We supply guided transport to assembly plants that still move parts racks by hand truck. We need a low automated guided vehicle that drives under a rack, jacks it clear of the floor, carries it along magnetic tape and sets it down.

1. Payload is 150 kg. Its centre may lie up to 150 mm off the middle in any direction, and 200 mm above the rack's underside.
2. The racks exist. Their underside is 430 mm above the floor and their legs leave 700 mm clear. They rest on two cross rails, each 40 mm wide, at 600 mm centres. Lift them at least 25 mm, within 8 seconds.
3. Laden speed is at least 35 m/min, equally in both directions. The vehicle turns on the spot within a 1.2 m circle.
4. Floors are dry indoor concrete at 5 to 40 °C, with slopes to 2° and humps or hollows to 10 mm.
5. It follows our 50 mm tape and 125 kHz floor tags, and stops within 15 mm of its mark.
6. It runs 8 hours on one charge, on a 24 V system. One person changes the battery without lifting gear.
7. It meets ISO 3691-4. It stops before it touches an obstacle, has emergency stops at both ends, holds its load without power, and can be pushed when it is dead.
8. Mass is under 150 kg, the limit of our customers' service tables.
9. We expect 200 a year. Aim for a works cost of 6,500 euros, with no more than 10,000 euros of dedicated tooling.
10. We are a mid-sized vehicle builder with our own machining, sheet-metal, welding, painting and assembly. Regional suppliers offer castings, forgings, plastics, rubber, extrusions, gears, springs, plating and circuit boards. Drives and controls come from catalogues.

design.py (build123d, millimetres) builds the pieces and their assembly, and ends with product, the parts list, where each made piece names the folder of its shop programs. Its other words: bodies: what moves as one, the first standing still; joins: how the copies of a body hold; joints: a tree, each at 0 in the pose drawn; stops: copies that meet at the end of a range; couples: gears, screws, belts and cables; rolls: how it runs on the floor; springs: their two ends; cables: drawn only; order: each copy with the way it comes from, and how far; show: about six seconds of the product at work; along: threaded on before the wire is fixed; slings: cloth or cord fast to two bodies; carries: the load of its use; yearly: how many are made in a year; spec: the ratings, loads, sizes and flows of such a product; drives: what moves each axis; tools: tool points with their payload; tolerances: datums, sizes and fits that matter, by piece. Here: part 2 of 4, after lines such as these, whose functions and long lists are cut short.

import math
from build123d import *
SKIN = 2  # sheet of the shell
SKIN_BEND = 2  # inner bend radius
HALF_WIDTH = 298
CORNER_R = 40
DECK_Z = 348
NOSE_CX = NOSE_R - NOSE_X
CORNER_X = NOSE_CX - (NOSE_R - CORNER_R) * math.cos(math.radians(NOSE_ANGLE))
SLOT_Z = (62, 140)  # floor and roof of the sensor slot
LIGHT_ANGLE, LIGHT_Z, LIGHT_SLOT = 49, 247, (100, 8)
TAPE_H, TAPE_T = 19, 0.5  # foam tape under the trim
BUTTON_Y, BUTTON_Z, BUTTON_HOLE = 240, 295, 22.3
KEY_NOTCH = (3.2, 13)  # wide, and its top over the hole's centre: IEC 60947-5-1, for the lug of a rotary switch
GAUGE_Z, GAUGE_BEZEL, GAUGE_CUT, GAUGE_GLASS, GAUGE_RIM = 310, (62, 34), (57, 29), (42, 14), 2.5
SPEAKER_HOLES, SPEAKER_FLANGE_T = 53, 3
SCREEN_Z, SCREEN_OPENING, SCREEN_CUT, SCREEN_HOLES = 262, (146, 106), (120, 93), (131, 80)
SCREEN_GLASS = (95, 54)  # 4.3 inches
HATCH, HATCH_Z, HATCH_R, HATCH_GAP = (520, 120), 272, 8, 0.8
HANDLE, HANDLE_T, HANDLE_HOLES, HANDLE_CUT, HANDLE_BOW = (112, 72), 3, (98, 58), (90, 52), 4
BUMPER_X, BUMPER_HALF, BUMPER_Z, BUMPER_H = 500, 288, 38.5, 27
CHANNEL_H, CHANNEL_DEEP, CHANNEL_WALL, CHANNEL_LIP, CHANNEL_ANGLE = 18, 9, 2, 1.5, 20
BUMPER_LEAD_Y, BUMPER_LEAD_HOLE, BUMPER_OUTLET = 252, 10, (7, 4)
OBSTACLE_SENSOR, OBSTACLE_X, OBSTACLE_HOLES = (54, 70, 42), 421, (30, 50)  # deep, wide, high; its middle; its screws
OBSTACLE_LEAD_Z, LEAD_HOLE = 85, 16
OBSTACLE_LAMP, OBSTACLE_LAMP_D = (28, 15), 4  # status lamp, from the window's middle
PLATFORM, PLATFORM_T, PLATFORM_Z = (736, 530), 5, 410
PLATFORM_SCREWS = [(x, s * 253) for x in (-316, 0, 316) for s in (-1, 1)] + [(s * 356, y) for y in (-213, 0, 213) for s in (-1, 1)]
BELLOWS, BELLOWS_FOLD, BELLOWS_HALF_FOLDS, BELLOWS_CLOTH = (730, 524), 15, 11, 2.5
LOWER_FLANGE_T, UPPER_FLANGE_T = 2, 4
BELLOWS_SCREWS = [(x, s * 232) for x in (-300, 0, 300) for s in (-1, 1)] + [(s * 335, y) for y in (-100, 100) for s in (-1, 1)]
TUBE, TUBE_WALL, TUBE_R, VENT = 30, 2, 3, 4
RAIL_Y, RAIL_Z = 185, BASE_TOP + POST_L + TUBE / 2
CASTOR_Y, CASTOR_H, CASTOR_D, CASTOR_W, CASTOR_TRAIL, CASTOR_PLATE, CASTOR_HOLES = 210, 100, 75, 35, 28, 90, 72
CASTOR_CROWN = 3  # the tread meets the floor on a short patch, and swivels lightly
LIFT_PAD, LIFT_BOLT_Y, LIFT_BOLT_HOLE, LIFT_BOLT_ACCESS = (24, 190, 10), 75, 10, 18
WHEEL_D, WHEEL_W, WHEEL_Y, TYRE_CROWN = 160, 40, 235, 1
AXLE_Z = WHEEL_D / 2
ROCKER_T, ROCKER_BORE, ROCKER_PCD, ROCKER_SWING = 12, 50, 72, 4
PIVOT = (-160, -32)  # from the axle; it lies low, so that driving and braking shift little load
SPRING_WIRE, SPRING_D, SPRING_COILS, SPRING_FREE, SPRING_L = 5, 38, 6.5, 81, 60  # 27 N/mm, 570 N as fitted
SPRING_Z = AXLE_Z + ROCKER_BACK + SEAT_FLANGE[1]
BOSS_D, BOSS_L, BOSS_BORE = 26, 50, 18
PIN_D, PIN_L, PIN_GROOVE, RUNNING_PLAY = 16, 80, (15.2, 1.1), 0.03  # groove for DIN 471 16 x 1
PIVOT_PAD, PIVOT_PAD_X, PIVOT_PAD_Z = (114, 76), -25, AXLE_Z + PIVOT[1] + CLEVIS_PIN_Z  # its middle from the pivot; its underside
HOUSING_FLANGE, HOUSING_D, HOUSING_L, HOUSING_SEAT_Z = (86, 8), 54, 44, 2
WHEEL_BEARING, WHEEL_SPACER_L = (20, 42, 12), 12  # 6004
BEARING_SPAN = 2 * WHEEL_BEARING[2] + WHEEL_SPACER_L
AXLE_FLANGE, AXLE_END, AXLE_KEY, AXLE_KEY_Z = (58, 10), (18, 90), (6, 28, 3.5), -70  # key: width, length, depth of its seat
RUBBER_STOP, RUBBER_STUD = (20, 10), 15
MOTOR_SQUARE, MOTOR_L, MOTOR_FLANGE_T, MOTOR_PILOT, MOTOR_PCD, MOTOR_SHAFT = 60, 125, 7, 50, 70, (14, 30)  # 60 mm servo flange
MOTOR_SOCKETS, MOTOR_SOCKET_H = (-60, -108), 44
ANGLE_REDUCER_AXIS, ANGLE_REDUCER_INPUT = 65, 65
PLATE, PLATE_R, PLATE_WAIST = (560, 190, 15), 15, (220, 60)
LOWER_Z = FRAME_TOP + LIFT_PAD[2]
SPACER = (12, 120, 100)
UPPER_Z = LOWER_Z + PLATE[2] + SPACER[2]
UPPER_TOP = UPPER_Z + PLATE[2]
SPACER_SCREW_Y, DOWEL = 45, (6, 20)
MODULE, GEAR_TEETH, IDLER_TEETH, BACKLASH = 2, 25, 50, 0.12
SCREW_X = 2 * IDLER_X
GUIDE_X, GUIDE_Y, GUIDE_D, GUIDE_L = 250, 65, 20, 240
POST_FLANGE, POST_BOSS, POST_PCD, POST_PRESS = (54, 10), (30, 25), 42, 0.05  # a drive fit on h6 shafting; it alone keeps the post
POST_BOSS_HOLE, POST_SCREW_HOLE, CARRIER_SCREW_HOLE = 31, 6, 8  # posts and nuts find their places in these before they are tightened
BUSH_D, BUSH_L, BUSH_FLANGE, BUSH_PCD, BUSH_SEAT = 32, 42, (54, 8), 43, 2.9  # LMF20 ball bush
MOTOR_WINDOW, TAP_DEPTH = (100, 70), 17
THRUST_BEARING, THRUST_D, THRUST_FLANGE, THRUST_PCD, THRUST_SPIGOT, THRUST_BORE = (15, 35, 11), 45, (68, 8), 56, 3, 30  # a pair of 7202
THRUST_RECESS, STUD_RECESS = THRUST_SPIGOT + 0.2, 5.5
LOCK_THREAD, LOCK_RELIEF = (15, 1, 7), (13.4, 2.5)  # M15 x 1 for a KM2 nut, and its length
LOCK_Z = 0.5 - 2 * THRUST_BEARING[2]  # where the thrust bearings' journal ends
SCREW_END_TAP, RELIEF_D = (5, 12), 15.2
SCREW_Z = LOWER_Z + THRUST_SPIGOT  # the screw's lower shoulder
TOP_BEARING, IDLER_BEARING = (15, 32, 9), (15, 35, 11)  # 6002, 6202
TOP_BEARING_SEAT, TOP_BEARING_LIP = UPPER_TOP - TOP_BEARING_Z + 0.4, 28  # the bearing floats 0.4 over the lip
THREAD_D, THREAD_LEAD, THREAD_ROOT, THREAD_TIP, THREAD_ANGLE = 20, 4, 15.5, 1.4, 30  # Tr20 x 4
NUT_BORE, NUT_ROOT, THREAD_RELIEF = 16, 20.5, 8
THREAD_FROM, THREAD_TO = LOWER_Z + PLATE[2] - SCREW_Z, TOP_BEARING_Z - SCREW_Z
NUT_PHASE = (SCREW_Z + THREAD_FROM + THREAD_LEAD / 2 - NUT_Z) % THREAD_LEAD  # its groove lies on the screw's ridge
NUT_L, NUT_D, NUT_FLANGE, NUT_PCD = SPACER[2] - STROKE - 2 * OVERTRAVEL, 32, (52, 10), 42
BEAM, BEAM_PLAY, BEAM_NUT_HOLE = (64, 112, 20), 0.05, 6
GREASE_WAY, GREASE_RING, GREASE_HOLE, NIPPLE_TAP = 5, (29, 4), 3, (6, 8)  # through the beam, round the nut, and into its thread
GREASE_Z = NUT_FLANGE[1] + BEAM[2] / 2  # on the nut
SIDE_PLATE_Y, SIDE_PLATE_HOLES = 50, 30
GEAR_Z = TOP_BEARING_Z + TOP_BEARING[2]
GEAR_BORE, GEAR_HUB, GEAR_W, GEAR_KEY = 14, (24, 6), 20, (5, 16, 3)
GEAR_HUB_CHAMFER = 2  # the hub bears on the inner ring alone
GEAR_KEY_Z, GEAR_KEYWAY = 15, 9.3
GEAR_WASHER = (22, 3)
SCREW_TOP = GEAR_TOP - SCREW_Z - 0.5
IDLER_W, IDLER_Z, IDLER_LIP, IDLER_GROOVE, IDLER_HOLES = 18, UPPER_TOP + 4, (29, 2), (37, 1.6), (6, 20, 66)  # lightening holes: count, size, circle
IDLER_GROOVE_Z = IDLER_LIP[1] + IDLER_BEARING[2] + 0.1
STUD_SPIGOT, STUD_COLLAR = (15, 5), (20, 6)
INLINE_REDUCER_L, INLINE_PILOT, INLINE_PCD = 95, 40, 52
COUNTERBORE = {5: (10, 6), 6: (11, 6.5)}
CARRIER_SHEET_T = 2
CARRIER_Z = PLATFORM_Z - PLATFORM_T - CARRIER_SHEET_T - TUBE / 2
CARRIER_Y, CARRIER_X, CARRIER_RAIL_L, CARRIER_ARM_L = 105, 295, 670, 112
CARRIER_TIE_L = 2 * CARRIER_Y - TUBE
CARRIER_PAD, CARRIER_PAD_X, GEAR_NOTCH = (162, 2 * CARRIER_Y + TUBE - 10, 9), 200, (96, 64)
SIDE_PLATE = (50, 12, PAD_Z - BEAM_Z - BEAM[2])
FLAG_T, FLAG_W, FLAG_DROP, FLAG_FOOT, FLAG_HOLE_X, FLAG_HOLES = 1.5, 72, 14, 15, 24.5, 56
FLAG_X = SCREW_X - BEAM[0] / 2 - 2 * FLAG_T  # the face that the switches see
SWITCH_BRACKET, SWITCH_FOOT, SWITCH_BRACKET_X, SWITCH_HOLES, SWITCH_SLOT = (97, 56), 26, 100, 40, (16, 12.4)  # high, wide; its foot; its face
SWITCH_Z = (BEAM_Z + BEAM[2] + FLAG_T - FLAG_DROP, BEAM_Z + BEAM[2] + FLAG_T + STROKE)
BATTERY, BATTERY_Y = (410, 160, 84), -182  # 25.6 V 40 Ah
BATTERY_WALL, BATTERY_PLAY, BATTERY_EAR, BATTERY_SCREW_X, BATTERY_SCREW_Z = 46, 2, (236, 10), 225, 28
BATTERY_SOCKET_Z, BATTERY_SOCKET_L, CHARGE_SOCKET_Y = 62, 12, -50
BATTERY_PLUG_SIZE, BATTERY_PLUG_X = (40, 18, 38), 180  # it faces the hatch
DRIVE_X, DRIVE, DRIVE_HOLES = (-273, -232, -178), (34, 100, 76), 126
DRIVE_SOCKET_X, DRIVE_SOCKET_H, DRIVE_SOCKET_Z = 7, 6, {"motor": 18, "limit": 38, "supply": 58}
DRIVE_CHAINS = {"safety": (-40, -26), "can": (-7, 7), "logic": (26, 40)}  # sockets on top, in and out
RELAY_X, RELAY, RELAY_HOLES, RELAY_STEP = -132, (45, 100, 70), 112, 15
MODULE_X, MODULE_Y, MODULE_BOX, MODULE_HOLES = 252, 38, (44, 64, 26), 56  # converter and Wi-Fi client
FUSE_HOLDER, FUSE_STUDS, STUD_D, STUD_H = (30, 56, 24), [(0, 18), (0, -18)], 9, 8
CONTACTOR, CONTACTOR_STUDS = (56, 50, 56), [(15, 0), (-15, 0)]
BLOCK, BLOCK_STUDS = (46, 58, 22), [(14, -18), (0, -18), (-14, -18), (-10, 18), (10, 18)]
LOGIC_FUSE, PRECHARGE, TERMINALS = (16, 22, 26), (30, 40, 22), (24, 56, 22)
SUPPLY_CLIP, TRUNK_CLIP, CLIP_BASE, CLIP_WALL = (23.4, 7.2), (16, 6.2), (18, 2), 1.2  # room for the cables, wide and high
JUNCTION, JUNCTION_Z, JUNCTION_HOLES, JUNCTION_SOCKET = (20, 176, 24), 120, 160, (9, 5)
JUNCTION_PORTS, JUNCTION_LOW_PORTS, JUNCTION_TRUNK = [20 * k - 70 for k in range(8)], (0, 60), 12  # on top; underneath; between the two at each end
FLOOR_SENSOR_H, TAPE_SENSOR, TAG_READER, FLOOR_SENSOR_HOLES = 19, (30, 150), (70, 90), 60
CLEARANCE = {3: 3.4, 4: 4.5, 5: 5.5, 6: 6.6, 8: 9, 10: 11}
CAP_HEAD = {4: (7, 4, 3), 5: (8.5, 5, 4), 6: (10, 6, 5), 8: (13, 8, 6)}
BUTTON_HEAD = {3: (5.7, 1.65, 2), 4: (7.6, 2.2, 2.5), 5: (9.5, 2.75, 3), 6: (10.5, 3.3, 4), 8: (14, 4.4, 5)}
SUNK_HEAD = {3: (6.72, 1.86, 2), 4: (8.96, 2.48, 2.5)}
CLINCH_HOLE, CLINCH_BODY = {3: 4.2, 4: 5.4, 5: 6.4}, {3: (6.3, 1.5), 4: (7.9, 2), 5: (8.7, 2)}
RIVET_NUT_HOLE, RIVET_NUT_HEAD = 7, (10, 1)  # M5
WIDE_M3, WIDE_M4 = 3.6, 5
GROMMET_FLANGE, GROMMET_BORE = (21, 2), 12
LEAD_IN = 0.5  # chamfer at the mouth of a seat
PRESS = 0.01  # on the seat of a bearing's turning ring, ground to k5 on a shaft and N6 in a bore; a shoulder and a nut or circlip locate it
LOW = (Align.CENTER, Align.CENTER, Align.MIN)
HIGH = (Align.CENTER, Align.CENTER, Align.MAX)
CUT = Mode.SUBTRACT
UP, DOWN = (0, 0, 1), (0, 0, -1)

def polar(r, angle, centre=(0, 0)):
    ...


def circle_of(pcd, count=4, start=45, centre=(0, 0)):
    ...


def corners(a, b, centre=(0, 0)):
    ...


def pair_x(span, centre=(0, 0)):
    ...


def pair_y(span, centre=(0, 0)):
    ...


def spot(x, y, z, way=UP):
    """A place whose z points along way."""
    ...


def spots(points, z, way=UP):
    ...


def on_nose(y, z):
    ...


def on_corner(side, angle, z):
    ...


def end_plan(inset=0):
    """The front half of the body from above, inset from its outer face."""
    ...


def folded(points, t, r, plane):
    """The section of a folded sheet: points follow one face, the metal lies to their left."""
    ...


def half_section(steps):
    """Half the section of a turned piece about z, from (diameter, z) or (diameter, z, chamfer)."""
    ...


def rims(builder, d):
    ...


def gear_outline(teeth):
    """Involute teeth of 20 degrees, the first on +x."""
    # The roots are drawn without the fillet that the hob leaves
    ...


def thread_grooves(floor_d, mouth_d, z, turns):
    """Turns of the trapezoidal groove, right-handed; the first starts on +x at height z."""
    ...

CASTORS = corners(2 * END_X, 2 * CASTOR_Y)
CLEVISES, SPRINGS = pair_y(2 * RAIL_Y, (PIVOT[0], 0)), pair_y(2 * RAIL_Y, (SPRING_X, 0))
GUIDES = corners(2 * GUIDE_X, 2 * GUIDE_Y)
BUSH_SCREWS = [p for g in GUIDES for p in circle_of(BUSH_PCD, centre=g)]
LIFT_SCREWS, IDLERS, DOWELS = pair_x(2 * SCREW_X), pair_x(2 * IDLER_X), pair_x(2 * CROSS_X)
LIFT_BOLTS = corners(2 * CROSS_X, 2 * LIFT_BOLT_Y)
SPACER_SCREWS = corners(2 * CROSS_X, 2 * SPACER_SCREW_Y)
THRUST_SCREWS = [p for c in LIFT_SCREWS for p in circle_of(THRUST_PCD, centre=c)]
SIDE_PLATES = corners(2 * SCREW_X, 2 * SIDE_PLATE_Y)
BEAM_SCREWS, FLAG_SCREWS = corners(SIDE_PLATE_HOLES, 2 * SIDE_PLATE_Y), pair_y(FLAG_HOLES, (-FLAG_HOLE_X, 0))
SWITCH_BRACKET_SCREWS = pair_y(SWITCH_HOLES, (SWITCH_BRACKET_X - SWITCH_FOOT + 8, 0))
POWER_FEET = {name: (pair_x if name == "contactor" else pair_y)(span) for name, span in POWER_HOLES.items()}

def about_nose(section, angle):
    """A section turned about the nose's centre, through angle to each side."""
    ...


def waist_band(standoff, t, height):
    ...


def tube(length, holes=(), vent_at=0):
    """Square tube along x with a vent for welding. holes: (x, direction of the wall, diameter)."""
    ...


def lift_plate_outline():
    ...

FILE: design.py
def make_lower_plate():
    with BuildPart() as plate:
        extrude(lift_plate_outline(), amount=PLATE[2])
        with BuildSketch():
            RectangleRounded(*MOTOR_WINDOW, 10)
        extrude(amount=PLATE[2], mode=CUT)
        for points, d in ((BUSH_SCREWS + THRUST_SCREWS, 5), (SWITCH_BRACKET_SCREWS, 4), (LIFT_BOLTS, LIFT_BOLT_HOLE), (DOWELS, DOWEL[0])):
            with Locations(*points):
                Hole(d / 2)
        with Locations(*spots(GUIDES, 0, DOWN)):
            CounterSinkHole(BUSH_D / 2, BUSH_D / 2 + LEAD_IN, counter_sink_angle=90)
        with Locations(*spots(LIFT_SCREWS, 0, DOWN)):
            Hole(THRUST_BORE / 2)
            Hole(THRUST_D / 2, THRUST_RECESS)
        chamfer(rims(plate, THRUST_D).group_by(Axis.Z)[0], LEAD_IN)
        with Locations(*spots(SPACER_SCREWS, 0, DOWN)):
            CounterBoreHole(CLEARANCE[6] / 2, COUNTERBORE[6][0] / 2, COUNTERBORE[6][1])
    return plate.part


def make_upper_plate():
    with BuildPart() as plate:
        extrude(lift_plate_outline(), amount=PLATE[2])
        with BuildSketch():
            with Locations(*SIDE_PLATES):
                RectangleRounded(SIDE_PLATE[0] + 8, SIDE_PLATE[1] + 6, 3)
            with Locations(*LIFT_BOLTS):  # way for the key
                Circle(LIFT_BOLT_ACCESS / 2)
        extrude(amount=PLATE[2], mode=CUT)
        for points, d in ((BUSH_SCREWS, 5), (DOWELS, DOWEL[0]), ([(0, 0)], INLINE_PILOT), (LIFT_SCREWS, TOP_BEARING_LIP)):
            with Locations(*points):
                Hole(d / 2)
        for points, d, depth in ((GUIDES, BUSH_D, PLATE[2]), (LIFT_SCREWS, TOP_BEARING[1], TOP_BEARING_SEAT)):
            with Locations(*spots(points, PLATE[2])):
                CounterSinkHole(d / 2, d / 2 + LEAD_IN, depth, 90)
        with Locations(*spots(IDLERS, PLATE[2])):
            Hole(6 / 2)
            CounterSinkHole(STUD_SPIGOT[0] / 2, STUD_SPIGOT[0] / 2 + LEAD_IN, STUD_RECESS, 90)
        for points, d in ((SPACER_SCREWS, 6), (circle_of(INLINE_PCD), 5)):
            with Locations(*spots(points, PLATE[2])):
                CounterBoreHole(CLEARANCE[d] / 2, COUNTERBORE[d][0] / 2, COUNTERBORE[d][1])
    return plate.part


def make_spacer_plate():
    with BuildPart() as plate:
        Box(*SPACER, align=LOW)
        for z, way in ((0, DOWN), (SPACER[2], UP)):
            with Locations(*spots(pair_y(2 * SPACER_SCREW_Y), z, way)):
                Hole(6 / 2, TAP_DEPTH)
            with Locations(spot(0, 0, z, way)):
                Hole(DOWEL[0] / 2, DOWEL[1] / 2)
    return plate.part


def make_side_plate():
    with BuildPart() as plate:
        Box(*SIDE_PLATE, align=LOW)
        for z, way in ((0, DOWN), (SIDE_PLATE[2], UP)):
            with Locations(*spots(pair_x(SIDE_PLATE_HOLES), z, way)):
                Hole(6 / 2, TAP_DEPTH)
    return plate.part


NIPPLE_SEAT = spot(0, -BEAM[1] / 2, BEAM[2] / 2, (0, -1, 0))  # with the lift raised it faces the near hatch


def make_nut_beam():
    with BuildPart() as beam:
        Box(*BEAM, align=LOW)
        for points, d in (([(0, 0)], NUT_D), (circle_of(NUT_PCD), BEAM_NUT_HOLE), (BEAM_SCREWS, CLEARANCE[6]), (FLAG_SCREWS, 4)):
            with Locations(*points):
                Hole(d / 2)
        with Locations(NIPPLE_SEAT):
            Hole(GREASE_WAY / 2, BEAM[1] / 2)
            Hole(NIPPLE_TAP[0] / 2, NIPPLE_TAP[1])
    return beam.part


def lift_screw_blank():
    journal, top, (relief_d, relief_w) = THRUST_BEARING[0] + PRESS, THREAD_TO + TOP_BEARING[2] - 0.3, LOCK_RELIEF
    lock_d, end = LOCK_THREAD[0], LOCK_Z - relief_w - LOCK_THREAD[2]
    with BuildPart() as screw:
        revolve(half_section([(0, end), (lock_d, end, 1), (lock_d, LOCK_Z - relief_w), (relief_d, LOCK_Z - relief_w), (relief_d, LOCK_Z), (journal, LOCK_Z), (journal, 0), (THREAD_D, 0),
                              (THREAD_D, THREAD_FROM - THREAD_RELIEF), (RELIEF_D, THREAD_FROM - THREAD_RELIEF), (RELIEF_D, THREAD_FROM), (THREAD_D, THREAD_FROM),
                              (THREAD_D, THREAD_TO), (journal, THREAD_TO), (journal, top - 0.5), (GEAR_BORE - 0.02, top), (GEAR_BORE - 0.02, SCREW_TOP, 0.5), (0, SCREW_TOP)]), Axis.Z)
        with Locations((0, 0, SCREW_TOP)):
            Hole(SCREW_END_TAP[0] / 2, SCREW_END_TAP[1])
    return screw.part


def make_lift_screw():
    with BuildPart() as screw:
        add(lift_screw_blank())
        add(thread_grooves(THREAD_ROOT, THREAD_D + 1, THREAD_FROM - THREAD_LEAD, math.ceil((THREAD_TO - THREAD_FROM) / THREAD_LEAD) + 2), mode=CUT)
        with BuildSketch(Plane.YZ.offset(GEAR_BORE / 2 - GEAR_KEY[2])):
            with Locations((0, GEAR_Z + GEAR_KEY_Z - SCREW_Z)):
                SlotOverall(GEAR_KEY[1], GEAR_KEY[0], rotation=90)
        extrude(amount=GEAR_KEY[0], mode=CUT)
    return screw.part


def lift_nut_blank():
    (flange_d, flange_t), (ring_d, ring_w), body = NUT_FLANGE, GREASE_RING, NUT_D - BEAM_PLAY
    ring = [(d, GREASE_Z + s * ring_w / 2) for d, s in ((body, -1), (ring_d, -1), (ring_d, 1), (body, 1))]
    with BuildPart() as nut:
        revolve(half_section([(NUT_BORE, 0), (flange_d, 0, 0.5), (flange_d, flange_t, 0.5), (body, flange_t), *ring, (body, NUT_L, 1), (NUT_BORE, NUT_L)]), Axis.Z)
    return nut.part


def make_lift_nut():
    with BuildPart() as nut:
        add(lift_nut_blank())
        add(thread_grooves(NUT_ROOT, NUT_BORE - 1, NUT_PHASE - 2 * THREAD_LEAD, math.ceil(NUT_L / THREAD_LEAD) + 2), mode=CUT)
        with Locations(*circle_of(NUT_PCD)):
            Hole(5 / 2)
        with Locations(spot(NUT_D / 2, 0, GREASE_Z, (1, 0, 0))):
            Hole(GREASE_HOLE / 2, NUT_D / 2)
    return nut.part


def make_thrust_housing():
    (flange_d, flange_t), bore, seat = THRUST_FLANGE, THRUST_BEARING[1], THRUST_SPIGOT - 2 * THRUST_BEARING[2]
    with BuildPart() as housing:
        revolve(half_section([(THRUST_BORE, seat - 5), (THRUST_D, seat - 5, 0.5), (THRUST_D, -flange_t), (flange_d, -flange_t, 0.5), (flange_d, 0, 0.5), (THRUST_D - 0.03, 0), (THRUST_D - 0.03, THRUST_SPIGOT, 0.6),
                              (bore, THRUST_SPIGOT, 0.6), (bore, seat), (THRUST_BORE, seat)]), Axis.Z)
        with Locations(*circle_of(THRUST_PCD)):
            Hole(CLEARANCE[5] / 2)
    return housing.part


def lift_gear_blank():
    (hub_d, hub_l), tip = GEAR_HUB, MODULE * (GEAR_TEETH + 2)
    with BuildPart() as gear:
        revolve(half_section([(GEAR_BORE, 0, 0.5), (hub_d, 0, GEAR_HUB_CHAMFER), (hub_d, hub_l), (tip, hub_l, 0.5), (tip, hub_l + GEAR_W, 0.5), (GEAR_BORE, hub_l + GEAR_W)]), Axis.Z)
    return gear.part


def make_lift_gear():
    with BuildPart() as gear:
        extrude(gear_outline(GEAR_TEETH), amount=GEAR_HUB[1] + GEAR_W, dir=UP)
        add(lift_gear_blank(), mode=Mode.INTERSECT)
        Box(GEAR_KEYWAY, GEAR_KEY[0], 2 * GEAR_W, align=(Align.MIN, Align.CENTER, Align.MIN), mode=CUT)
    return gear.part


def make_gear_washer():
    d, t = GEAR_WASHER
    with BuildPart() as washer:
        revolve(half_section([(CLEARANCE[5], 0), (d, 0), (d, t, 0.5), (CLEARANCE[5], t)]), Axis.Z)
    return washer.part


def idler_blank():
    (lip_d, lip_t), (groove_d, groove_w), bore, tip = IDLER_LIP, IDLER_GROOVE, IDLER_BEARING[1] - PRESS, MODULE * (IDLER_TEETH + 2)
    groove_z = IDLER_GROOVE_Z
    with BuildPart() as gear:
        revolve(half_section([(lip_d, 0), (tip, 0, 0.5), (tip, IDLER_W, 0.5), (bore, IDLER_W, 0.6), (bore, groove_z + groove_w), (groove_d, groove_z + groove_w), (groove_d, groove_z), (bore, groove_z), (bore, lip_t), (lip_d, lip_t)]), Axis.Z)
    return gear.part


def make_idler_gear():
    with BuildPart() as gear:
        extrude(gear_outline(IDLER_TEETH), amount=IDLER_W, dir=UP)
        add(idler_blank(), mode=Mode.INTERSECT)
        with Locations(*circle_of(IDLER_HOLES[2], IDLER_HOLES[0], 0)):
            Hole(IDLER_HOLES[1] / 2)
    return gear.part


def make_idler_stud():
    spigot, (collar_d, collar_l), journal = STUD_SPIGOT[0] - 0.02, STUD_COLLAR, IDLER_BEARING[0] - 0.01
    top = collar_l + IDLER_BEARING[2] - 0.3
    with BuildPart() as stud:
        revolve(half_section([(CLEARANCE[6], -STUD_SPIGOT[1]), (spigot, -STUD_SPIGOT[1], 0.6), (spigot, 0), (collar_d, 0), (collar_d, collar_l), (journal, collar_l), (journal, top, 0.6), (CLEARANCE[6], top)]), Axis.Z)
    return stud.part


def make_guide_post():
    with BuildPart() as post:
        revolve(half_section([(0, 0), (GUIDE_D, 0, 1.5), (GUIDE_D, GUIDE_L, 0.5), (0, GUIDE_L)]), Axis.Z)
    return post.part


def make_post_flange():
    (flange_d, flange_t), (boss_d, boss_l), bore = POST_FLANGE, POST_BOSS, GUIDE_D - POST_PRESS
    with BuildPart() as flange:
        revolve(half_section([(bore, -flange_t, LEAD_IN), (flange_d, -flange_t, 0.5), (flange_d, 0, 0.5), (boss_d, 0), (boss_d, boss_l, 1), (bore, boss_l)]), Axis.Z)
        with Locations(*circle_of(POST_PCD)):
            Hole(5 / 2)
    return flange.part


def make_flag():
    face = FLAG_X - SCREW_X
    with BuildPart() as flag:
        extrude(folded([(face, FLAG_T - FLAG_DROP), (face, FLAG_T), (face + FLAG_FOOT, FLAG_T)][::-1], FLAG_T, FLAG_T, Plane.XZ), amount=FLAG_W / 2, both=True)
        with Locations(*FLAG_SCREWS):
            Hole(CLEARANCE[4] / 2)
    return flag.part


def make_switch_bracket():
    with BuildPart() as bracket:
        extrude(folded([(-SWITCH_FOOT, 0), (0, 0), (0, SWITCH_BRACKET[0])], SKIN, SKIN_BEND, Plane.XZ), amount=SWITCH_BRACKET[1] / 2, both=True)
        with Locations(*[(x - SWITCH_BRACKET_X, y) for x, y in SWITCH_BRACKET_SCREWS]):
            Hole(CLEARANCE[4] / 2)
        with BuildSketch(Plane.YZ):
            with Locations(*[(0, z - LOWER_Z - PLATE[2]) for z in SWITCH_Z]):
                SlotOverall(*SWITCH_SLOT, rotation=90)
        extrude(amount=-SKIN, mode=CUT)
    return bracket.part


# Platform

def make_carrier_rail():
    return tube(CARRIER_RAIL_L)


def make_carrier_tie():
    return tube(CARRIER_TIE_L)


def make_carrier_arm():
    return tube(CARRIER_ARM_L)


PAD_GUIDES = pair_y(2 * GUIDE_Y, (GUIDE_X - CARRIER_PAD_X, 0))
PAD_HOLES = [(corners(SIDE_PLATE_HOLES, 2 * SIDE_PLATE_Y, (SCREW_X - CARRIER_PAD_X, 0)), CARRIER_SCREW_HOLE), ([p for c in PAD_GUIDES for p in circle_of(POST_PCD, centre=c)], POST_SCREW_HOLE)]


def make_carrier_pad():
    with BuildPart() as pad:
        with BuildSketch():
            RectangleRounded(*CARRIER_PAD[:2], 8)
            with Locations((-CARRIER_PAD[0] / 2, 0)):
                RectangleRounded(2 * GEAR_NOTCH[0], GEAR_NOTCH[1], 15, mode=CUT)
        extrude(amount=CARRIER_PAD[2])
        for points, d in (*PAD_HOLES, (PAD_GUIDES, POST_BOSS_HOLE)):
            with Locations(*points):
                Hole(d / 2)
    return pad.part


def make_carrier_sheet():
    bay, rib = CARRIER_X - TUBE - 8, TUBE / 2 + 4
    with BuildPart() as sheet:
        with BuildSketch():
            Rectangle(*BELLOWS)
            with Locations(*pair_x(CARRIER_X)):
                RectangleRounded(bay, 2 * (CARRIER_Y - rib), 10, mode=CUT)
            with Locations(*corners(CARRIER_X, 2 * CARRIER_Y + TUBE + CARRIER_ARM_L)):
                RectangleRounded(bay, CARRIER_ARM_L - 8, 10, mode=CUT)
        extrude(amount=CARRIER_SHEET_T)
        with Locations(*PLATFORM_SCREWS):
            Hole(WIDE_M4 / 2)
    return sheet.part


def make_platform():
    with BuildPart() as platform:
        with BuildSketch():
            RectangleRounded(*PLATFORM, 2)
        extrude(amount=PLATFORM_T)
        with Locations(*spots(PLATFORM_SCREWS, PLATFORM_T)):
            CounterSinkHole(WIDE_M4 / 2, SUNK_HEAD[4][0] / 2, counter_sink_angle=90)
    return platform.part


# Standard parts

def hexagon(across, z0, z1, mode=Mode.ADD):
    with BuildSketch(Plane.XY.offset(z0)) as six:
        RegularPolygon(across / 2, 6, major_radius=False)
    extrude(six.sketch, amount=z1 - z0, mode=mode)


def shank(d, length):
    return [(0, -length), (d, -length, 0.1 * d)]


def make_cap_screw(d, length):
    head, high, key = CAP_HEAD[d]
    with BuildPart() as screw:
        revolve(half_section([*shank(d, length), (d, 0), (head, 0), (head, high, 0.08 * d), (0, high)]), Axis.Z)
        hexagon(key, 0.45 * high, high, CUT)
    return screw.part


def make_button_screw(d, length):
    head, high, key = BUTTON_HEAD[d]
    with BuildPart() as screw:
        revolve(half_section([*shank(d, length), (d, 0), (head, 0), (head, 0.15 * high), (0.88 * head, 0.5 * high), (1.25 * key, high), (0, high)]), Axis.Z)
        hexagon(key, 0.35 * high, high, CUT)
    return screw.part


def make_sunk_screw(d, length):
    head, high, key = SUNK_HEAD[d]
    with BuildPart() as screw:
        revolve(half_section([*shank(d, length), (d, -high), (head, 0), (0, 0)]), Axis.Z)
        hexagon(key, -0.7 * high, 0, CUT)
    return screw.part


def make_hexagon_bolt(d, length, across, high):
    with BuildPart() as bolt:
        revolve(half_section([*shank(d, length), (d, 0), (0, 0)]), Axis.Z)
        hexagon(across, 0, high)
    return bolt.part


def make_nut(d, across, high):
    with BuildPart() as nut:
        hexagon(across, 0, high)
        Hole(d / 2)
    return nut.part


def make_ring(bore, outside, high):
    with BuildPart() as ring:
        Cylinder(outside / 2, high, align=LOW)
        Hole(bore / 2)
    return ring.part


def make_inner_ring(bore, outside, width):
    with BuildPart() as ring:
        race = bore + 0.32 * (outside - bore)
        revolve(half_section([(bore, 0, 0.3), (race, 0), (race, width), (bore, width, 0.3)]), Axis.Z)
    return ring.part


def make_outer_ring(bore, outside, width):
    with BuildPart() as ring:
        inside = bore + 0.32 * (outside - bore) + 0.6
        revolve(half_section([(inside, 0), (outside, 0, 0.3), (outside, width, 0.3), (inside, width)]), Axis.Z)
    return ring.part


def make_shaft_circlip(groove, t, wide, lug, gap):
    with BuildPart() as clip:
        with BuildSketch():
            with Locations((0, 0.2 * wide)):
                Circle(groove / 2 + 0.8 * wide)
            Rectangle(gap + 2 * lug, groove / 2 + lug, align=(Align.CENTER, Align.MAX))
            Circle(groove / 2 + lug, mode=Mode.INTERSECT)
            Circle(groove / 2, mode=CUT)
            Rectangle(gap, groove, align=(Align.CENTER, Align.MAX), mode=CUT)
            with Locations(*[polar(groove / 2 + lug / 2, -90 + s * math.degrees((gap + lug) / (groove + lug))) for s in (-1, 1)]):
                Circle(lug / 4.5, mode=CUT)
        extrude(amount=t)
    return clip.part


def make_bore_circlip(groove, t, wide, lug, gap):
    with BuildPart() as clip:
        with BuildSketch():
            Circle(groove / 2)
            with Locations((0, -0.2 * wide)):
                Circle(groove / 2 - 0.8 * wide, mode=CUT)
            with Locations((0, -groove / 2)):
                Rectangle(gap + 10, 2 * lug)
            Circle(groove / 2, mode=Mode.INTERSECT)
            Rectangle(gap, groove, align=(Align.CENTER, Align.MAX), mode=CUT)
            with Locations(*pair_x(gap + 5, (0, 0.65 * lug - groove / 2))):
                Circle(1, mode=CUT)
        extrude(amount=t)
    return clip.part


def make_key(width, length):
    with BuildPart() as key:
        with BuildSketch():
            SlotOverall(length, width)
        extrude(amount=width)
    return key.part


def make_dowel():
    with BuildPart() as dowel:
        revolve(half_section([(0, 0), (DOWEL[0], 0, 0.6), (DOWEL[0], DOWEL[1], 0.6), (0, DOWEL[1])]), Axis.Z)
    return dowel.part


def make_clinch_nut(d):
    body_d, high = CLINCH_BODY[d]
    with BuildPart() as nut:
        revolve(half_section([(d, -0.9), (CLINCH_HOLE[d], -0.9), (CLINCH_HOLE[d], 0), (body_d, 0), (body_d, high), (d, high)]), Axis.Z)
    return nut.part


def make_rivet_nut():  # drawn without the collar that its neck folds into behind the wall
    head_d, head_t = RIVET_NUT_HEAD
    with BuildPart() as nut:
        revolve(half_section([(5, -12), (RIVET_NUT_HOLE, -12, 0.4), (RIVET_NUT_HOLE, 0), (head_d, 0), (head_d, head_t), (5.6, head_t), (5.6, -6.5), (5, -6.5)]), Axis.Z)
    return nut.part


def make_pivot_bush():
    with BuildPart() as bush:
        revolve(half_section([(PIN_D, -16), (BOSS_BORE, -16, 0.4), (BOSS_BORE, 0), (24, 0), (24, 1), (PIN_D, 1, 0.5)]), Axis.Z)
    return bush.part


def make_ball_bush():
    flange_d, flange_t = BUSH_FLANGE
    with BuildPart() as bush:
        revolve(half_section([(GUIDE_D + 0.04, -flange_t, 1), (flange_d, -flange_t), (flange_d, 0), (BUSH_D, 0), (BUSH_D, BUSH_L - flange_t, 0.6), (GUIDE_D + 0.04, BUSH_L - flange_t, 1)]), Axis.Z)
        with Locations(*spots(circle_of(BUSH_PCD), -flange_t, DOWN)):
            CounterBoreHole(CLEARANCE[5] / 2, 4.5, flange_t - BUSH_SEAT, flange_t)
    return bush.part


def make_bearing_nut():
    with BuildPart() as nut:  # KM2
        revolve(half_section([(15, 0), (20, 0), (25, 1.5), (25, 5), (15, 5)]), Axis.Z)
        with PolarLocations(12.5, 4):
            Box(4, 4, 5, align=LOW, mode=CUT)
    return nut.part


def make_rubber_stop():
    d, high = RUBBER_STOP
    with BuildPart() as stop:
        revolve(half_section([*shank(5, RUBBER_STUD), (5, 0), (d, 0), (d, high, 0.5), (0, high)]), Axis.Z)
    return stop.part


def make_grease_nipple():  # DIN 71412 A
    with BuildPart() as nipple:
        revolve(half_section([*shank(NIPPLE_TAP[0], 5.5), (NIPPLE_TAP[0], 3), (4.9, 4.4), (4.9, 5.8), (6.5, 6.8), (6.5, 7.9), (3.2, 10.5), (0, 10.5)]), Axis.Z)
        hexagon(7, 0, 3)
        Hole(2.5 / 2, 6)
    return nipple.part


def make_cable_clip(room, neck=0):
    """A latched loop along x on a self-adhesive base."""
    (wide, high), (length, base_t) = room, CLIP_BASE
    with BuildPart() as clip:
        Box(length, wide + 2 * CLIP_WALL, base_t + neck, align=LOW)
        with Locations((0, 0, base_t + neck)):
            Box(length / 2, wide + 2 * CLIP_WALL, high + CLIP_WALL, align=LOW)
            Box(length, wide, high, align=LOW, mode=CUT)
    return clip.part


def make_grommet():
    flange_d, flange_t = GROMMET_FLANGE
    with BuildPart() as grommet:
        with Locations((0, 0, flange_t / 2), (0, 0, -SKIN - flange_t / 2)):
            Cylinder(flange_d / 2, flange_t)
        fillet(grommet.edges(), 0.8)
        Cylinder(LEAD_HOLE / 2, SKIN, align=HIGH)
        Hole(GROMMET_BORE / 2)
        fillet(rims(grommet, GROMMET_BORE), 0.4)
    return grommet.part


# Bought units of the drives

def make_motor():
    with BuildPart() as motor:
        with BuildSketch():
            RectangleRounded(MOTOR_SQUARE, MOTOR_SQUARE, 4)
        extrude(amount=-MOTOR_L)
        with Locations(*spots(circle_of(MOTOR_PCD + 6), -MOTOR_FLANGE_T)):  # flutes for the screws
            Cylinder(8.5, MOTOR_L, align=HIGH, mode=CUT)
        Cylinder((MOTOR_PILOT - 0.02) / 2, 3, align=LOW)
        with Locations(*[(0, MOTOR_SQUARE / 2, z) for z in MOTOR_SOCKETS]):  # power with brake; encoder
            Box(22, 2 * (MOTOR_SOCKET_H - MOTOR_SQUARE / 2), 20)
        with Locations(*circle_of(MOTOR_PCD)):
            Hole(CLEARANCE[5] / 2)
        revolve(half_section([(0, 3), (14.2, 3), (14.2, -18), (35, -18), (35, -72), (12.2, -72), (12.2, -112), (0, -112)]), Axis.Z, mode=CUT)
    return motor.part


def make_motor_rotor():
    d, length = MOTOR_SHAFT
    with BuildPart() as rotor:
        revolve(half_section([(0, length), (d, length, 0.5), (d, -20), (34, -20), (34, -70), (12, -70), (12, -110), (0, -110)]), Axis.Z)
        with Locations((d / 2, 0, 18)):  # its key
            Box(4, 5, 20)
    return rotor.part


def reducer_input(tip):
    with BuildPart() as hub:
        revolve(half_section([(0, 31), (MOTOR_SHAFT[0], 31), (MOTOR_SHAFT[0], 5), (26, 5), (26, 26), (30, 26), (30, 34), (10, 34), (10, tip), (0, tip)]), Axis.Z)
        with Locations((MOTOR_SHAFT[0] / 2, 0, 18)):
            Box(4.6, 5, 26, mode=CUT)
    return hub.part


def motor_adapter(tip):
    """What a reducer leaves free for the motor's pilot, its screws and the input hub, in the motor's coordinates."""
    with BuildPart() as room:
        revolve(half_section([(0, 0), (MOTOR_PILOT, 0), (MOTOR_PILOT, 4), (26.2, 4), (26.2, 25.9), (30.2, 25.9), (30.2, 34.1), (10.2, 34.1), (10.2, tip + 2), (0, tip + 2)]), Axis.Z)
        with Locations(*circle_of(MOTOR_PCD)):
            Cylinder(5 / 2, 13, align=LOW)
    return room.part


ANGLE_INPUT = spot(-ANGLE_REDUCER_INPUT, 0, -ANGLE_REDUCER_AXIS, (1, 0, 0))
ANGLE_TIP, INLINE_TIP = ANGLE_REDUCER_INPUT - 15.5, 45.7


def make_wheel_reducer():
    with BuildPart() as case:
        with BuildSketch():
            RectangleRounded(70, 70, 8)
        extrude(amount=-18)
        Cylinder(33, ANGLE_REDUCER_AXIS, align=HIGH)
        Cylinder((ROCKER_BORE - 0.03) / 2, 3, align=LOW)
        with Locations((0, 0, -ANGLE_REDUCER_AXIS)):
            Box(66, 66, 64)
        with Locations(ANGLE_INPUT):
            Box(MOTOR_SQUARE, MOTOR_SQUARE, 18, align=LOW)
            Cylinder(27, ANGLE_REDUCER_INPUT, align=LOW)
        add(ANGLE_INPUT * motor_adapter(ANGLE_TIP), mode=CUT)
        with Locations((0, 0, 3)):
            Hole(30.2 / 2, 84)
        with Locations((0, 0, -6)):  # output bearing
            Cylinder(40.2 / 2, 8.2, mode=CUT)
        with Locations(*circle_of(ROCKER_PCD)):
            Cylinder(6 / 2, 14, align=HIGH, mode=CUT)
    return case.part


def make_wheel_reducer_input():
    return reducer_input(ANGLE_TIP)


def make_wheel_reducer_output():
    with BuildPart() as output:
        revolve(half_section([(0, -80), (30, -80), (30, -10), (40, -10), (40, -2), (30, -2), (30, 3), (AXLE_END[0], 3, 0.5), (AXLE_END[0], -46), (0, -46)]), Axis.Z)
        with Locations((AXLE_END[0] / 2, 0, 3)):
            Box(5.6, AXLE_KEY[0], 49, align=HIGH, mode=CUT)
    return output.part


def make_lift_reducer():
    with BuildPart() as case:
        Cylinder(MOTOR_SQUARE / 2 + 1, INLINE_REDUCER_L - 18, align=HIGH)
        Cylinder((INLINE_PILOT - 0.02) / 2, 3, align=LOW)
        with Locations((0, 0, -INLINE_REDUCER_L)):
            Box(MOTOR_SQUARE, MOTOR_SQUARE, 18, align=LOW)
        add(Pos(0, 0, -INLINE_REDUCER_L) * motor_adapter(INLINE_TIP), mode=CUT)
        revolve(half_section([(0, 3), (17.2, 3), (17.2, -29), (44.4, -29), (44.4, -49.5), (0, -49.5)]), Axis.Z, mode=CUT)
        with Locations(*circle_of(INLINE_PCD)):
            Cylinder(5 / 2, 11, align=HIGH, mode=CUT)
    return case.part


def make_lift_reducer_input():
    return reducer_input(INLINE_TIP)


def make_lift_reducer_output():
    shoulder, top = GEAR_Z - UPPER_Z, SCREW_Z + SCREW_TOP - UPPER_Z
    with BuildPart() as output:
        revolve(half_section([(0, -49), (44, -49), (44, -30), (17, -30), (17, shoulder), (GEAR_BORE - 0.02, shoulder), (GEAR_BORE - 0.02, top, 0.5), (0, top)]), Axis.Z)
        with BuildSketch(Plane.YZ.offset(GEAR_BORE / 2 - GEAR_KEY[2])):
            with Locations((0, shoulder + GEAR_KEY_Z)):
                SlotOverall(GEAR_KEY[1], GEAR_KEY[0], rotation=90)
        extrude(amount=GEAR_KEY[0], mode=CUT)
        with Locations((0, 0, top)):
            Hole(5 / 2, 12)
    return output.part


CASTOR_AXLE_Z = CASTOR_D / 2 - CASTOR_H


def make_castor_plate():
    with BuildPart() as plate:
        with BuildSketch():
            RectangleRounded(CASTOR_PLATE, CASTOR_PLATE, 8)
        extrude(amount=-5)
        revolve(half_section([(0, -5), (62, -5), (62, -10), (16, -10), (16, -20), (24, -20), (24, -22), (0, -22)]), Axis.Z)
        with Locations(*corners(CASTOR_HOLES, CASTOR_HOLES)):
            Hole(CLEARANCE[8] / 2)
    return plate.part


def make_castor_fork():
    with BuildPart() as fork:
        with BuildSketch(Plane.XZ):
            Polygon((-24, -16), (-24, -24), (CASTOR_TRAIL - 8, CASTOR_AXLE_Z - 9), (CASTOR_TRAIL + 11, CASTOR_AXLE_Z - 9), (CASTOR_TRAIL + 11, CASTOR_AXLE_Z + 8), (26, -16), align=None)
        extrude(amount=CASTOR_W / 2 + 6, both=True)
        with Locations((0, 0, -19.9)):
            Box(4 * CASTOR_TRAIL, CASTOR_W + 3, CASTOR_H, align=HIGH, mode=CUT)
        with Locations((0, 0, -10.05)):  # ball race
            Cylinder(31, 7, align=HIGH)
        Hole(16.2 / 2)
        with Locations(spot(CASTOR_TRAIL, 0, CASTOR_AXLE_Z, (0, 1, 0))):
            Cylinder(5, CASTOR_W + 19)
    return fork.part


def make_castor_wheel():
    half = [(CASTOR_D / 2 - CASTOR_CROWN, CASTOR_W / 2), (28, CASTOR_W / 2), (27, CASTOR_W / 2 - 4), (10, CASTOR_W / 2 - 4), (10, CASTOR_W / 2 + 1.3), (5.05, CASTOR_W / 2 + 1.3)]
    with BuildPart() as wheel:
        with BuildSketch(Plane.XZ):
            with BuildLine():
                sides = Polyline(*half, *[(r, -z) for r, z in half[::-1]])
                ThreePointArc(sides @ 1, (CASTOR_D / 2, 0), sides @ 0)
            make_face()
        revolve(axis=Axis.Z)
    return wheel.part


# Bought fittings of the shell

BELLOWS_TOP = CARRIER_Z + TUBE / 2
BELLOWS_ROOT = [size - 2 * BELLOWS_FOLD for size in BELLOWS]


def make_bellows():
    rise = (BELLOWS_TOP - DECK_Z - LOWER_FLANGE_T - UPPER_FLANGE_T) / BELLOWS_HALF_FOLDS
    with BuildPart() as bellows:
        for inset, mode in ((0, Mode.ADD), (BELLOWS_CLOTH, CUT)):
            for k in range(BELLOWS_HALF_FOLDS + 1):
                with BuildSketch(Plane.XY.offset(k * rise)):
                    Rectangle(*[size - 2 * inset for size in (BELLOWS if k % 2 else BELLOWS_ROOT)])
            loft(ruled=True, mode=mode)
    return bellows.part


def bellows_flange(outside, width, t, holes, d):
    with BuildPart() as flange:
        with BuildSketch():
            Rectangle(*outside)
            Rectangle(*[size - 2 * width for size in outside], mode=CUT)
        extrude(amount=t)
        with Locations(*holes):
            Hole(d / 2)
    return flange.part


def make_lower_flange():
    return bellows_flange(BELLOWS_ROOT, 24, LOWER_FLANGE_T, BELLOWS_SCREWS, WIDE_M4)

def make_upper_flange():
    return bellows_flange(BELLOWS, 18, UPPER_FLANGE_T, PLATFORM_SCREWS, 4)


def make_trim_tape():
    return waist_band(0, TAPE_T, TAPE_H)


def make_safety_edge():
    h, neck, lips = CHANNEL_H / 2 + 0.2, CHANNEL_H / 2 - CHANNEL_WALL - CHANNEL_LIP, CHANNEL_DEEP - CHANNEL_WALL
    pocket = [(-1, h), (CHANNEL_DEEP, h), (CHANNEL_DEEP, neck), (lips, neck), (lips, neck + 0.7), (lips - 2.5, neck - 1)]  # round a barbed rib
    with BuildPart() as edge:
        with BuildSketch():
            with Locations((NOSE_CX, 0)):
                Circle(BUMPER_X + NOSE_CX)
        extrude(amount=BUMPER_H / 2, both=True)
        fillet(edge.edges().filter_by(GeomType.CIRCLE), 6)
        with Locations((-BUMPER_X, 0)):
            Box(2 * (BUMPER_X + CORNER_X), 2 * BUMPER_HALF, 2 * BUMPER_H, mode=Mode.INTERSECT)
        extrude(end_plan(), amount=BUMPER_H, both=True, mode=CUT)
        add(about_nose(pocket + [(x, -z) for x, z in pocket[::-1]], CHANNEL_ANGLE + 0.1), mode=CUT)
        with Locations(on_nose(BUMPER_LEAD_Y, 0)):  # moulded outlet, which guards the lead in the sill
            Cylinder(BUMPER_OUTLET[0] / 2, 2 * BUMPER_OUTLET[1])
    return edge.part


def bail_outline(play):
    with BuildSketch() as outline:
        Rectangle(86 + 2 * play, 47 + 2 * play)
        with Locations((0, -3)):
            Rectangle(72 - 2 * play, 30 - 2 * play, mode=CUT)
        with Locations((0, 15)):
            Rectangle(62 - 2 * play, 30, mode=CUT)
    return outline.sketch


def make_handle_dish():
    with BuildPart() as dish:
        with BuildSketch():
            RectangleRounded(*HANDLE, 5)
        extrude(amount=HANDLE_T)
        chamfer(dish.edges().group_by(Axis.Z)[-1], 0.8)
        with BuildSketch():
            RectangleRounded(HANDLE_CUT[0] - 0.6, HANDLE_CUT[1] - 0.6, 6)
        extrude(amount=-12)
        extrude(Pos(0, 0, HANDLE_T) * bail_outline(0.6), amount=HANDLE_T - 0.5, dir=DOWN, mode=CUT)
        with Locations((0, -3, -10.5)):  # finger room
            Box(72, 30, 20, align=LOW, mode=CUT)
        with Locations(*spots(corners(*HANDLE_HOLES), HANDLE_T)):
            CounterSinkHole(CLEARANCE[4] / 2, SUNK_HEAD[4][0] / 2, counter_sink_angle=90)
    return dish.part


def make_handle_bail():
    with BuildPart() as bail:
        with BuildSketch(Plane.XY.offset(0.5)):
            add(bail_outline(0))
            with BuildLine():  # the grip swells toward its middle
                bow = ThreePointArc((-36, -18), (0, HANDLE_BOW - 18), (36, -18))
                Line(bow @ 1, bow @ 0)
            make_face()
        extrude(amount=HANDLE_T, dir=UP)
    return bail.part


CONTACT_GROOVE = [(22, -14.5), (20.6, -14.5), (20.6, -11.5), (22, -11.5)]  # the contact block snaps in here


def panel_barrel(head, seat=0, groove=()):
    """A head, given from its rim to the axis, on an M22 x 1 barrel."""
    with BuildPart() as body:
        revolve(half_section([(0, -16), (22, -16, 0.5), *groove, (22, seat), *head]), Axis.Z)
    return body.part


def make_stop_body():
    return panel_barrel([(33, 1), (33, 14, 1.5), (20.2, 14), (20.2, 6), (0, 6)], 1, CONTACT_GROOVE)


def make_stop_head():
    with BuildPart() as head:
        revolve(half_section([(0, 11), (20, 11), (20, 20), (40, 20, 1), (40, 37), (16, 38), (14, 37), (0, 37)]), Axis.Z)
        fillet(rims(head, 40).sort_by(Axis.Z)[-1], 4)
    return head.part


def make_contact_block(contacts):
    with BuildPart() as block:
        with Locations((0, 0, -16)):
            Box(30, 30, 12)
            Cylinder(22.1 / 2, 6, align=LOW, mode=CUT)
            with GridLocations(10, 0, contacts, 1):
                Box(9.7, 38, 31, align=HIGH)
        with Locations(*spots(pair_x(30), -21)):
            Box(10, 6, 11, align=LOW, mode=CUT)
        with BuildSketch(Plane.XZ):  # two snap arms
            Polygon((11.1, -21), (12.1, -21), (12.1, -12), (11.1, -12), (10.5, -14), (10.5, -14.4), (11.1, -14.4), align=None)
            mirror(about=Plane.YZ)
        extrude(amount=2, both=True)
    return block.part


def make_push_button():
    return panel_barrel([(27, 0), (27, 2.5, 1), (19, 2.5), (19, 1.5), (18, 1.5), (18, 2.8, 0.5), (0, 2.8)])


def make_release_switch():  # its button lies sunk in a guard collar
    return panel_barrel([(30, 0), (30, 12, 1), (24, 12), (24, 4), (23, 4), (23, 7, 0.5), (0, 7)], groove=CONTACT_GROOVE)


def make_rotary_switch():
    with BuildPart() as switch:
        add(panel_barrel([(34, 0), (34, 10, 2), (0, 10)], groove=CONTACT_GROOVE))
        with Locations((0, 0, 10)):
            Box(8, 34, 14, align=LOW)
        Box(KEY_NOTCH[0] - 0.2, KEY_NOTCH[1] - 0.2, SKIN, align=(Align.CENTER, Align.MIN, Align.MAX))
    return switch.part


def make_charging_socket():
    with BuildPart() as socket:
        add(panel_barrel([(28, 0), (28, 4), (22, 4), (22, 10), (18, 10), (18, 2), (0, 2)]))
        with Locations(*spots(circle_of(9, 3, 90), 2)):
            Hole(1.6, 10)
    return socket.part


def make_antenna():
    return panel_barrel([(46, 0), (44, 14, 4), (0, 14)])


def make_release_inlet():  # a jack round a centre pin
    return panel_barrel([(28, 0), (28, 3, 1), (12, 3), (12, -7), (2.5, -7), (2.5, 1), (0, 1)])


GAUGE_GLASS_Z = 1.5


def make_gauge():
    w, h = [size - 0.4 for size in GAUGE_CUT]
    with BuildPart() as gauge:
        Box(*GAUGE_BEZEL, 3, align=LOW)
        chamfer(gauge.edges().group_by(Axis.Z)[-1], 1)
        Box(w, h, 24, align=HIGH)
        with Locations((0, 0, 2.4)):  # the face lies sunk in a rim
            Box(*[size - 2 * GAUGE_RIM for size in GAUGE_BEZEL], 1, align=LOW, mode=CUT)
        with Locations((0, 0, GAUGE_GLASS_Z)):
            Box(*GAUGE_GLASS, 1, align=LOW, mode=CUT)
        with BuildSketch(Plane.YZ):  # two snap arms
            for s in (-1, 1):
                Polygon(*[(s * (h / 2 + y), z) for y, z in ((-1, -SKIN - 0.1), (0.8, -SKIN - 0.1), (0, -8), (-1, -8))][::-s], align=None)
        extrude(amount=5, both=True)
        with Locations(*[(0, s * (h / 2 - 1.95), -0.5) for s in (-1, 1)]):
            Box(12, 1.5, 19, align=HIGH, mode=CUT)
        with Locations(*spots(corners(11, h), -0.5)):
            Box(1, 4, 19, align=HIGH, mode=CUT)
        with Locations(*spots(pair_y(h), -0.5)):
            Box(12, 4, 0.6, align=HIGH, mode=CUT)
    return gauge.part


def make_pane(width, height, t):
    with BuildPart() as pane:
        Box(width, height, t, align=LOW)
    return pane.part


def make_screen():
    with BuildPart() as screen:
        with BuildSketch():
            RectangleRounded(SCREEN_OPENING[0] - 4, SCREEN_OPENING[1] - 4, 4)
        extrude(amount=7)
        Box(SCREEN_CUT[0] - 1, SCREEN_CUT[1] - 1, 28, align=HIGH)
        with Locations((0, 0, 6)):
            Box(*SCREEN_GLASS, 1, align=LOW, mode=CUT)
        with Locations(*corners(*SCREEN_HOLES)):
            Cylinder(3 / 2, 5.5, align=LOW, mode=CUT)
    return screen.part


def make_speaker():
    with BuildPart() as speaker:
        with BuildSketch():
            RectangleRounded(66, 74, 5)
        extrude(amount=-SPEAKER_FLANGE_T)
        revolve(half_section([(0, -SPEAKER_FLANGE_T), (60, -SPEAKER_FLANGE_T), (42, -20), (45, -20), (45, -34), (0, -34)]), Axis.Z)
        revolve(half_section([(0, 0), (56, 0), (20, -12), (10, -9), (0, -9)]), Axis.Z, mode=CUT)
        with Locations(*corners(SPEAKER_HOLES, SPEAKER_HOLES)):
            Hole(WIDE_M3 / 2)
    return speaker.part


LENS_SEAT = -2.6


def make_lamp():
    with BuildPart() as lamp:
        with Locations((0, 0, -CORNER_R)):
            Cylinder(CORNER_R - SKIN, LIGHT_SLOT[0] + 14, rotation=(90, 0, 90))
        Box(18, 2 * LIGHT_SLOT[0], 12, align=HIGH, mode=Mode.INTERSECT)
        with Locations((0, 0, LENS_SEAT)):
            Box(LIGHT_SLOT[1], LIGHT_SLOT[0], 2, align=LOW, mode=CUT)
    return lamp.part


def make_obstacle_sensor():
    deep, wide, high = OBSTACLE_SENSOR
    with BuildPart() as sensor:
        Box(deep, wide, high, align=LOW)
        with Locations(*[(deep / 2, s * wide / 2, 11) for s in (-1, 1)]):  # the rear is narrower above its foot
            Box(40, 10, high, align=LOW, mode=CUT)
        with Locations((-deep / 2, 0, high / 2)):
            Box(2, wide - 3, high - 3, mode=CUT)
        with Locations(spot(deep / 2, 0, OBSTACLE_LEAD_Z - SLOT_Z[0], (1, 0, 0))):
            Cylinder(5, 4, align=LOW)
        with Locations(*[spot(x, s * wide / 2, 5, (0, s, 0)) for x in (2, 23) for s in (-1, 1)]):
            Hole(1.7, 4)
        with Locations(*corners(*OBSTACLE_HOLES)):
            Cylinder(4 / 2, 8, align=LOW, mode=CUT)
    return sensor.part


def make_sensor_window():
    with BuildPart() as window:
        Box(OBSTACLE_SENSOR[1] - 3, OBSTACLE_SENSOR[2] - 3, 1, align=LOW)
        with Locations((OBSTACLE_LAMP[0], -OBSTACLE_LAMP[1], 1)):
            Cylinder(OBSTACLE_LAMP_D / 2, 1, align=LOW)
        fillet(window.edges().group_by(Axis.Z)[-1], 0.8)
    return window.part


def make_corner_sensor():
    with BuildPart() as sensor:
        revolve(half_section([(0, -34), (12, -34, 1), (12, 0), (15, 0), (15, 3, 0.6), (0, 3)]), Axis.Z)
    return sensor.part


# Bought electrics

def make_proximity_switch():
    with BuildPart() as switch:
        revolve(half_section([(0, -45), (12, -45, 1), (12, 0, 0.5), (0, 0)]), Axis.Z)
    return switch.part


def floor_sensor(length, width):
    with BuildPart() as sensor:
        with BuildSketch():
            RectangleRounded(length, width, 3)
        extrude(amount=-FLOOR_SENSOR_H)
        with Locations(*pair_y(FLOOR_SENSOR_HOLES)):
            Hole(4 / 2, 8)
    return sensor.part


def make_tape_sensor():
    return floor_sensor(*TAPE_SENSOR)


def make_tag_reader():
    return floor_sensor(*TAG_READER)


def make_battery():
    with BuildPart() as battery:
        Box(*BATTERY, align=LOW)
        fillet(battery.edges().filter_by(Axis.Z), 4)
        chamfer(battery.edges().group_by(Axis.Z)[0] + battery.edges().group_by(Axis.Z)[-1], 2)
        with Locations((BATTERY_PLUG_X, -BATTERY[1] / 2, BATTERY_SOCKET_Z)):  # 50 A plug with data pins
            Box(*BATTERY_PLUG_SIZE, align=(Align.CENTER, Align.MAX, Align.CENTER))
        with Locations((BATTERY[0] / 2, CHARGE_SOCKET_Y, BATTERY_SOCKET_Z)):  # 20 A charging plug
            Box(2 * BATTERY_SOCKET_L, 18, 12)
        with Locations(*[(x, -BATTERY[1] / 2, 62) for x, _ in pair_x(BATTERY[0] / 2)]):  # grips
            Box(90, 30, 20, mode=CUT)
        with Locations(spot(0, -BATTERY[1] / 2, BATTERY_SCREW_Z - SKIN, (0, -1, 0))):
            Hole(5 / 2, 10)
    return battery.part


def flanged_case(size, holes):
    """A case on a 2 mm foot that reaches out to two screws."""
    with BuildPart() as case:
        Box(*size, align=LOW)
        fillet(case.edges().filter_by(Axis.Z), 2)
        reach = [max(size[k] - 4, 2 * holes[1][k] + 10) for k in (0, 1)]
        Box(*reach, 2, align=LOW)
        with Locations(*holes):
            Hole(WIDE_M4 / 2)
    return case.part


def make_servo_drive():
    with BuildPart() as drive:
        add(flanged_case(DRIVE, pair_y(DRIVE_HOLES)))
        with Locations(*[(-DRIVE[0] / 2, y, DRIVE[2] / 2) for y in range(-42, 43, 7)]):  # cooling ribs
            Box(6, 3, DRIVE[2] - 12, mode=CUT)
        with Locations(*[(0, -DRIVE[1] / 2, z) for z in DRIVE_SOCKET_Z.values()], (0, DRIVE[1] / 2, DRIVE_SOCKET_Z["motor"])):  # the brake release faces the hatch
            Box(DRIVE[0] - 8, 2 * DRIVE_SOCKET_H, 12)
        with Locations(*[(0, y, DRIVE[2]) for sockets in DRIVE_CHAINS.values() for y in sockets]):
            Box(16, 10, DRIVE_SOCKET_H, align=LOW)
    return drive.part


def make_safety_relay():
    with BuildPart() as relay:
        add(flanged_case(RELAY, pair_y(RELAY_HOLES)))
        with Locations(*spots(pair_y(RELAY[1]), RELAY[2])):  # steps with the terminals
            Box(RELAY[0], 2 * RELAY_STEP, 2 * RELAY_STEP, mode=CUT)
    return relay.part


def make_converter():
    with BuildPart() as converter:
        add(flanged_case(MODULE_BOX, pair_x(MODULE_HOLES)))
        with Locations(*[(x, 0, MODULE_BOX[2]) for x in range(-15, 16, 6)]):
            Box(3, MODULE_BOX[1] - 30, 8, mode=CUT)
    return converter.part


def make_wifi_client():
    return flanged_case(MODULE_BOX, pair_x(MODULE_HOLES))


def power_unit(name, size, studs=()):
    with BuildPart() as unit:
        add(flanged_case(size, POWER_FEET[name]))
        for place in spots(studs, size[2]):
            with Locations(place):
                Cylinder(STUD_D / 2, STUD_H, align=LOW)
    return unit.part


def make_fuse_holder():
    return power_unit("fuse", FUSE_HOLDER, FUSE_STUDS)


def make_logic_fuse():
    return power_unit("logic fuse", LOGIC_FUSE)


def make_contactor():
    return power_unit("contactor", CONTACTOR, CONTACTOR_STUDS)


def make_precharge_module():
    return power_unit("precharge", PRECHARGE)


def make_distribution_block():
    return power_unit("block", BLOCK, BLOCK_STUDS)


def make_terminal_block():
    return power_unit("terminals", TERMINALS)


def make_junction_box():
    (deep, wide, high), (socket_d, socket_l) = JUNCTION, JUNCTION_SOCKET
    sockets = [spot(x, s * high / 2, deep / 2, (0, s, 0)) for s, ports in ((1, JUNCTION_PORTS), (-1, JUNCTION_LOW_PORTS)) for x in ports]
    sockets += [spot(x, y, deep / 2, (math.copysign(1, x), 0, 0)) for x, y in corners(wide, JUNCTION_TRUNK)]  # trunk and stop circuit, at either end
    with BuildPart() as box:
        Box(wide, high, deep, align=LOW)
        with Locations(*sockets):
            Cylinder(socket_d / 2, socket_l, align=LOW)
        with Locations(*pair_x(JUNCTION_HOLES)):
            Hole(4 / 2, 8)
    return box.part


# Places. Of each pair the first is the front one, or the left one (-y).

ENDS = SIDES = [Rot(0, 0, 0), Rot(0, 0, 180)]
FRONT, REAR = ENDS
OVER = Rot(180, 0, 0)
STANDING, ACROSS = Rot(0, 90, 0), Rot(0, 0, 90)


def shifted(places, z=0, x=0, y=0, turn=Location()):
    return [place * Pos(x, y, z) * turn for place in places]


def patterned(places, points, z, turn=Location()):
    return [place * Pos(x, y, z) * turn for place in places for x, y in points]


def key_seat(shaft_d, depth, z):
    return Location(Plane((shaft_d / 2 - depth, 0, z), x_dir=UP, z_dir=(1, 0, 0)))


ROCKERS = [spot(0, s * RAIL_Y, AXLE_Z, (0, -1, 0)) for s in (-1, 1)]
PIVOTS = shifted(ROCKERS, 0, *PIVOT)
DRIVES = [spot(0, s * (RAIL_Y + ROCKER_T / 2), AXLE_Z, (0, s, 0)) for s in (-1, 1)]  # the rocker's outer face
REDUCERS = shifted(DRIVES, -ROCKER_T)
AXLES = shifted(DRIVES, HOUSING_SEAT_Z + BEARING_SPAN)
WHEELS = shifted(DRIVES, WHEEL_Y - WHEEL_W / 2 - RAIL_Y - ROCKER_T / 2)
WHEEL_BEARINGS = [place * Pos(0, 0, z) for place in AXLES for z in (-BEARING_SPAN, -WHEEL_BEARING[2])]
MOTOR_Y = RAIL_Y - ROCKER_T / 2 - ANGLE_REDUCER_AXIS
MOTORS = [*[spot(-ANGLE_REDUCER_INPUT, s * MOTOR_Y, AXLE_Z, (1, 0, 0)) for s in (-1, 1)], Pos(0, 0, UPPER_Z - INLINE_REDUCER_L) * ACROSS]
CLEVIS_PLACES = spots(CLEVISES, PIVOT_PAD_Z, DOWN)
LOWER_SEATS, UPPER_SEATS = spots(SPRINGS, SPRING_Z), spots(SPRINGS, SPRING_Z + SPRING_L, DOWN)
CASTOR_PLACES = spots(CASTORS, CASTOR_H)
SCREW_PLACES = shifted(spots(LIFT_SCREWS, SCREW_Z), turn=REAR)
GEAR_PLACES = [*shifted(SCREW_PLACES, GEAR_Z - SCREW_Z), Pos(0, 0, GEAR_Z)]
IDLER_PLACES = [Pos(*IDLERS[0], IDLER_Z), Pos(*IDLERS[1], IDLER_Z) * Rot(0, 0, 180 / IDLER_TEETH)]
IDLER_BEARINGS = spots(IDLERS, UPPER_TOP + STUD_COLLAR[1])
THRUST_BEARINGS = [place * Pos(0, 0, -k * THRUST_BEARING[2]) for place in SCREW_PLACES for k in (1, 2)]
BALL_BUSHES = spots(GUIDES, LOWER_Z) + spots(GUIDES, UPPER_TOP, DOWN)
SWITCHES = [spot(FLAG_X - 2, 0, z, (1, 0, 0)) for z in SWITCH_Z]
SWITCH_STANDOUT = FLAG_X - 2 - SWITCH_BRACKET_X
HATCHES = [side * spot(0, SKIN - HALF_WIDTH, HATCH_Z, (0, -1, 0)) for side in SIDES]
CORNERS = [end * on_corner(side, LIGHT_ANGLE, LIGHT_Z) for end in ENDS for side in (-1, 1)]
STOP_BUTTONS = [end * on_nose(-BUTTON_Y, BUTTON_Z) for end in ENDS]
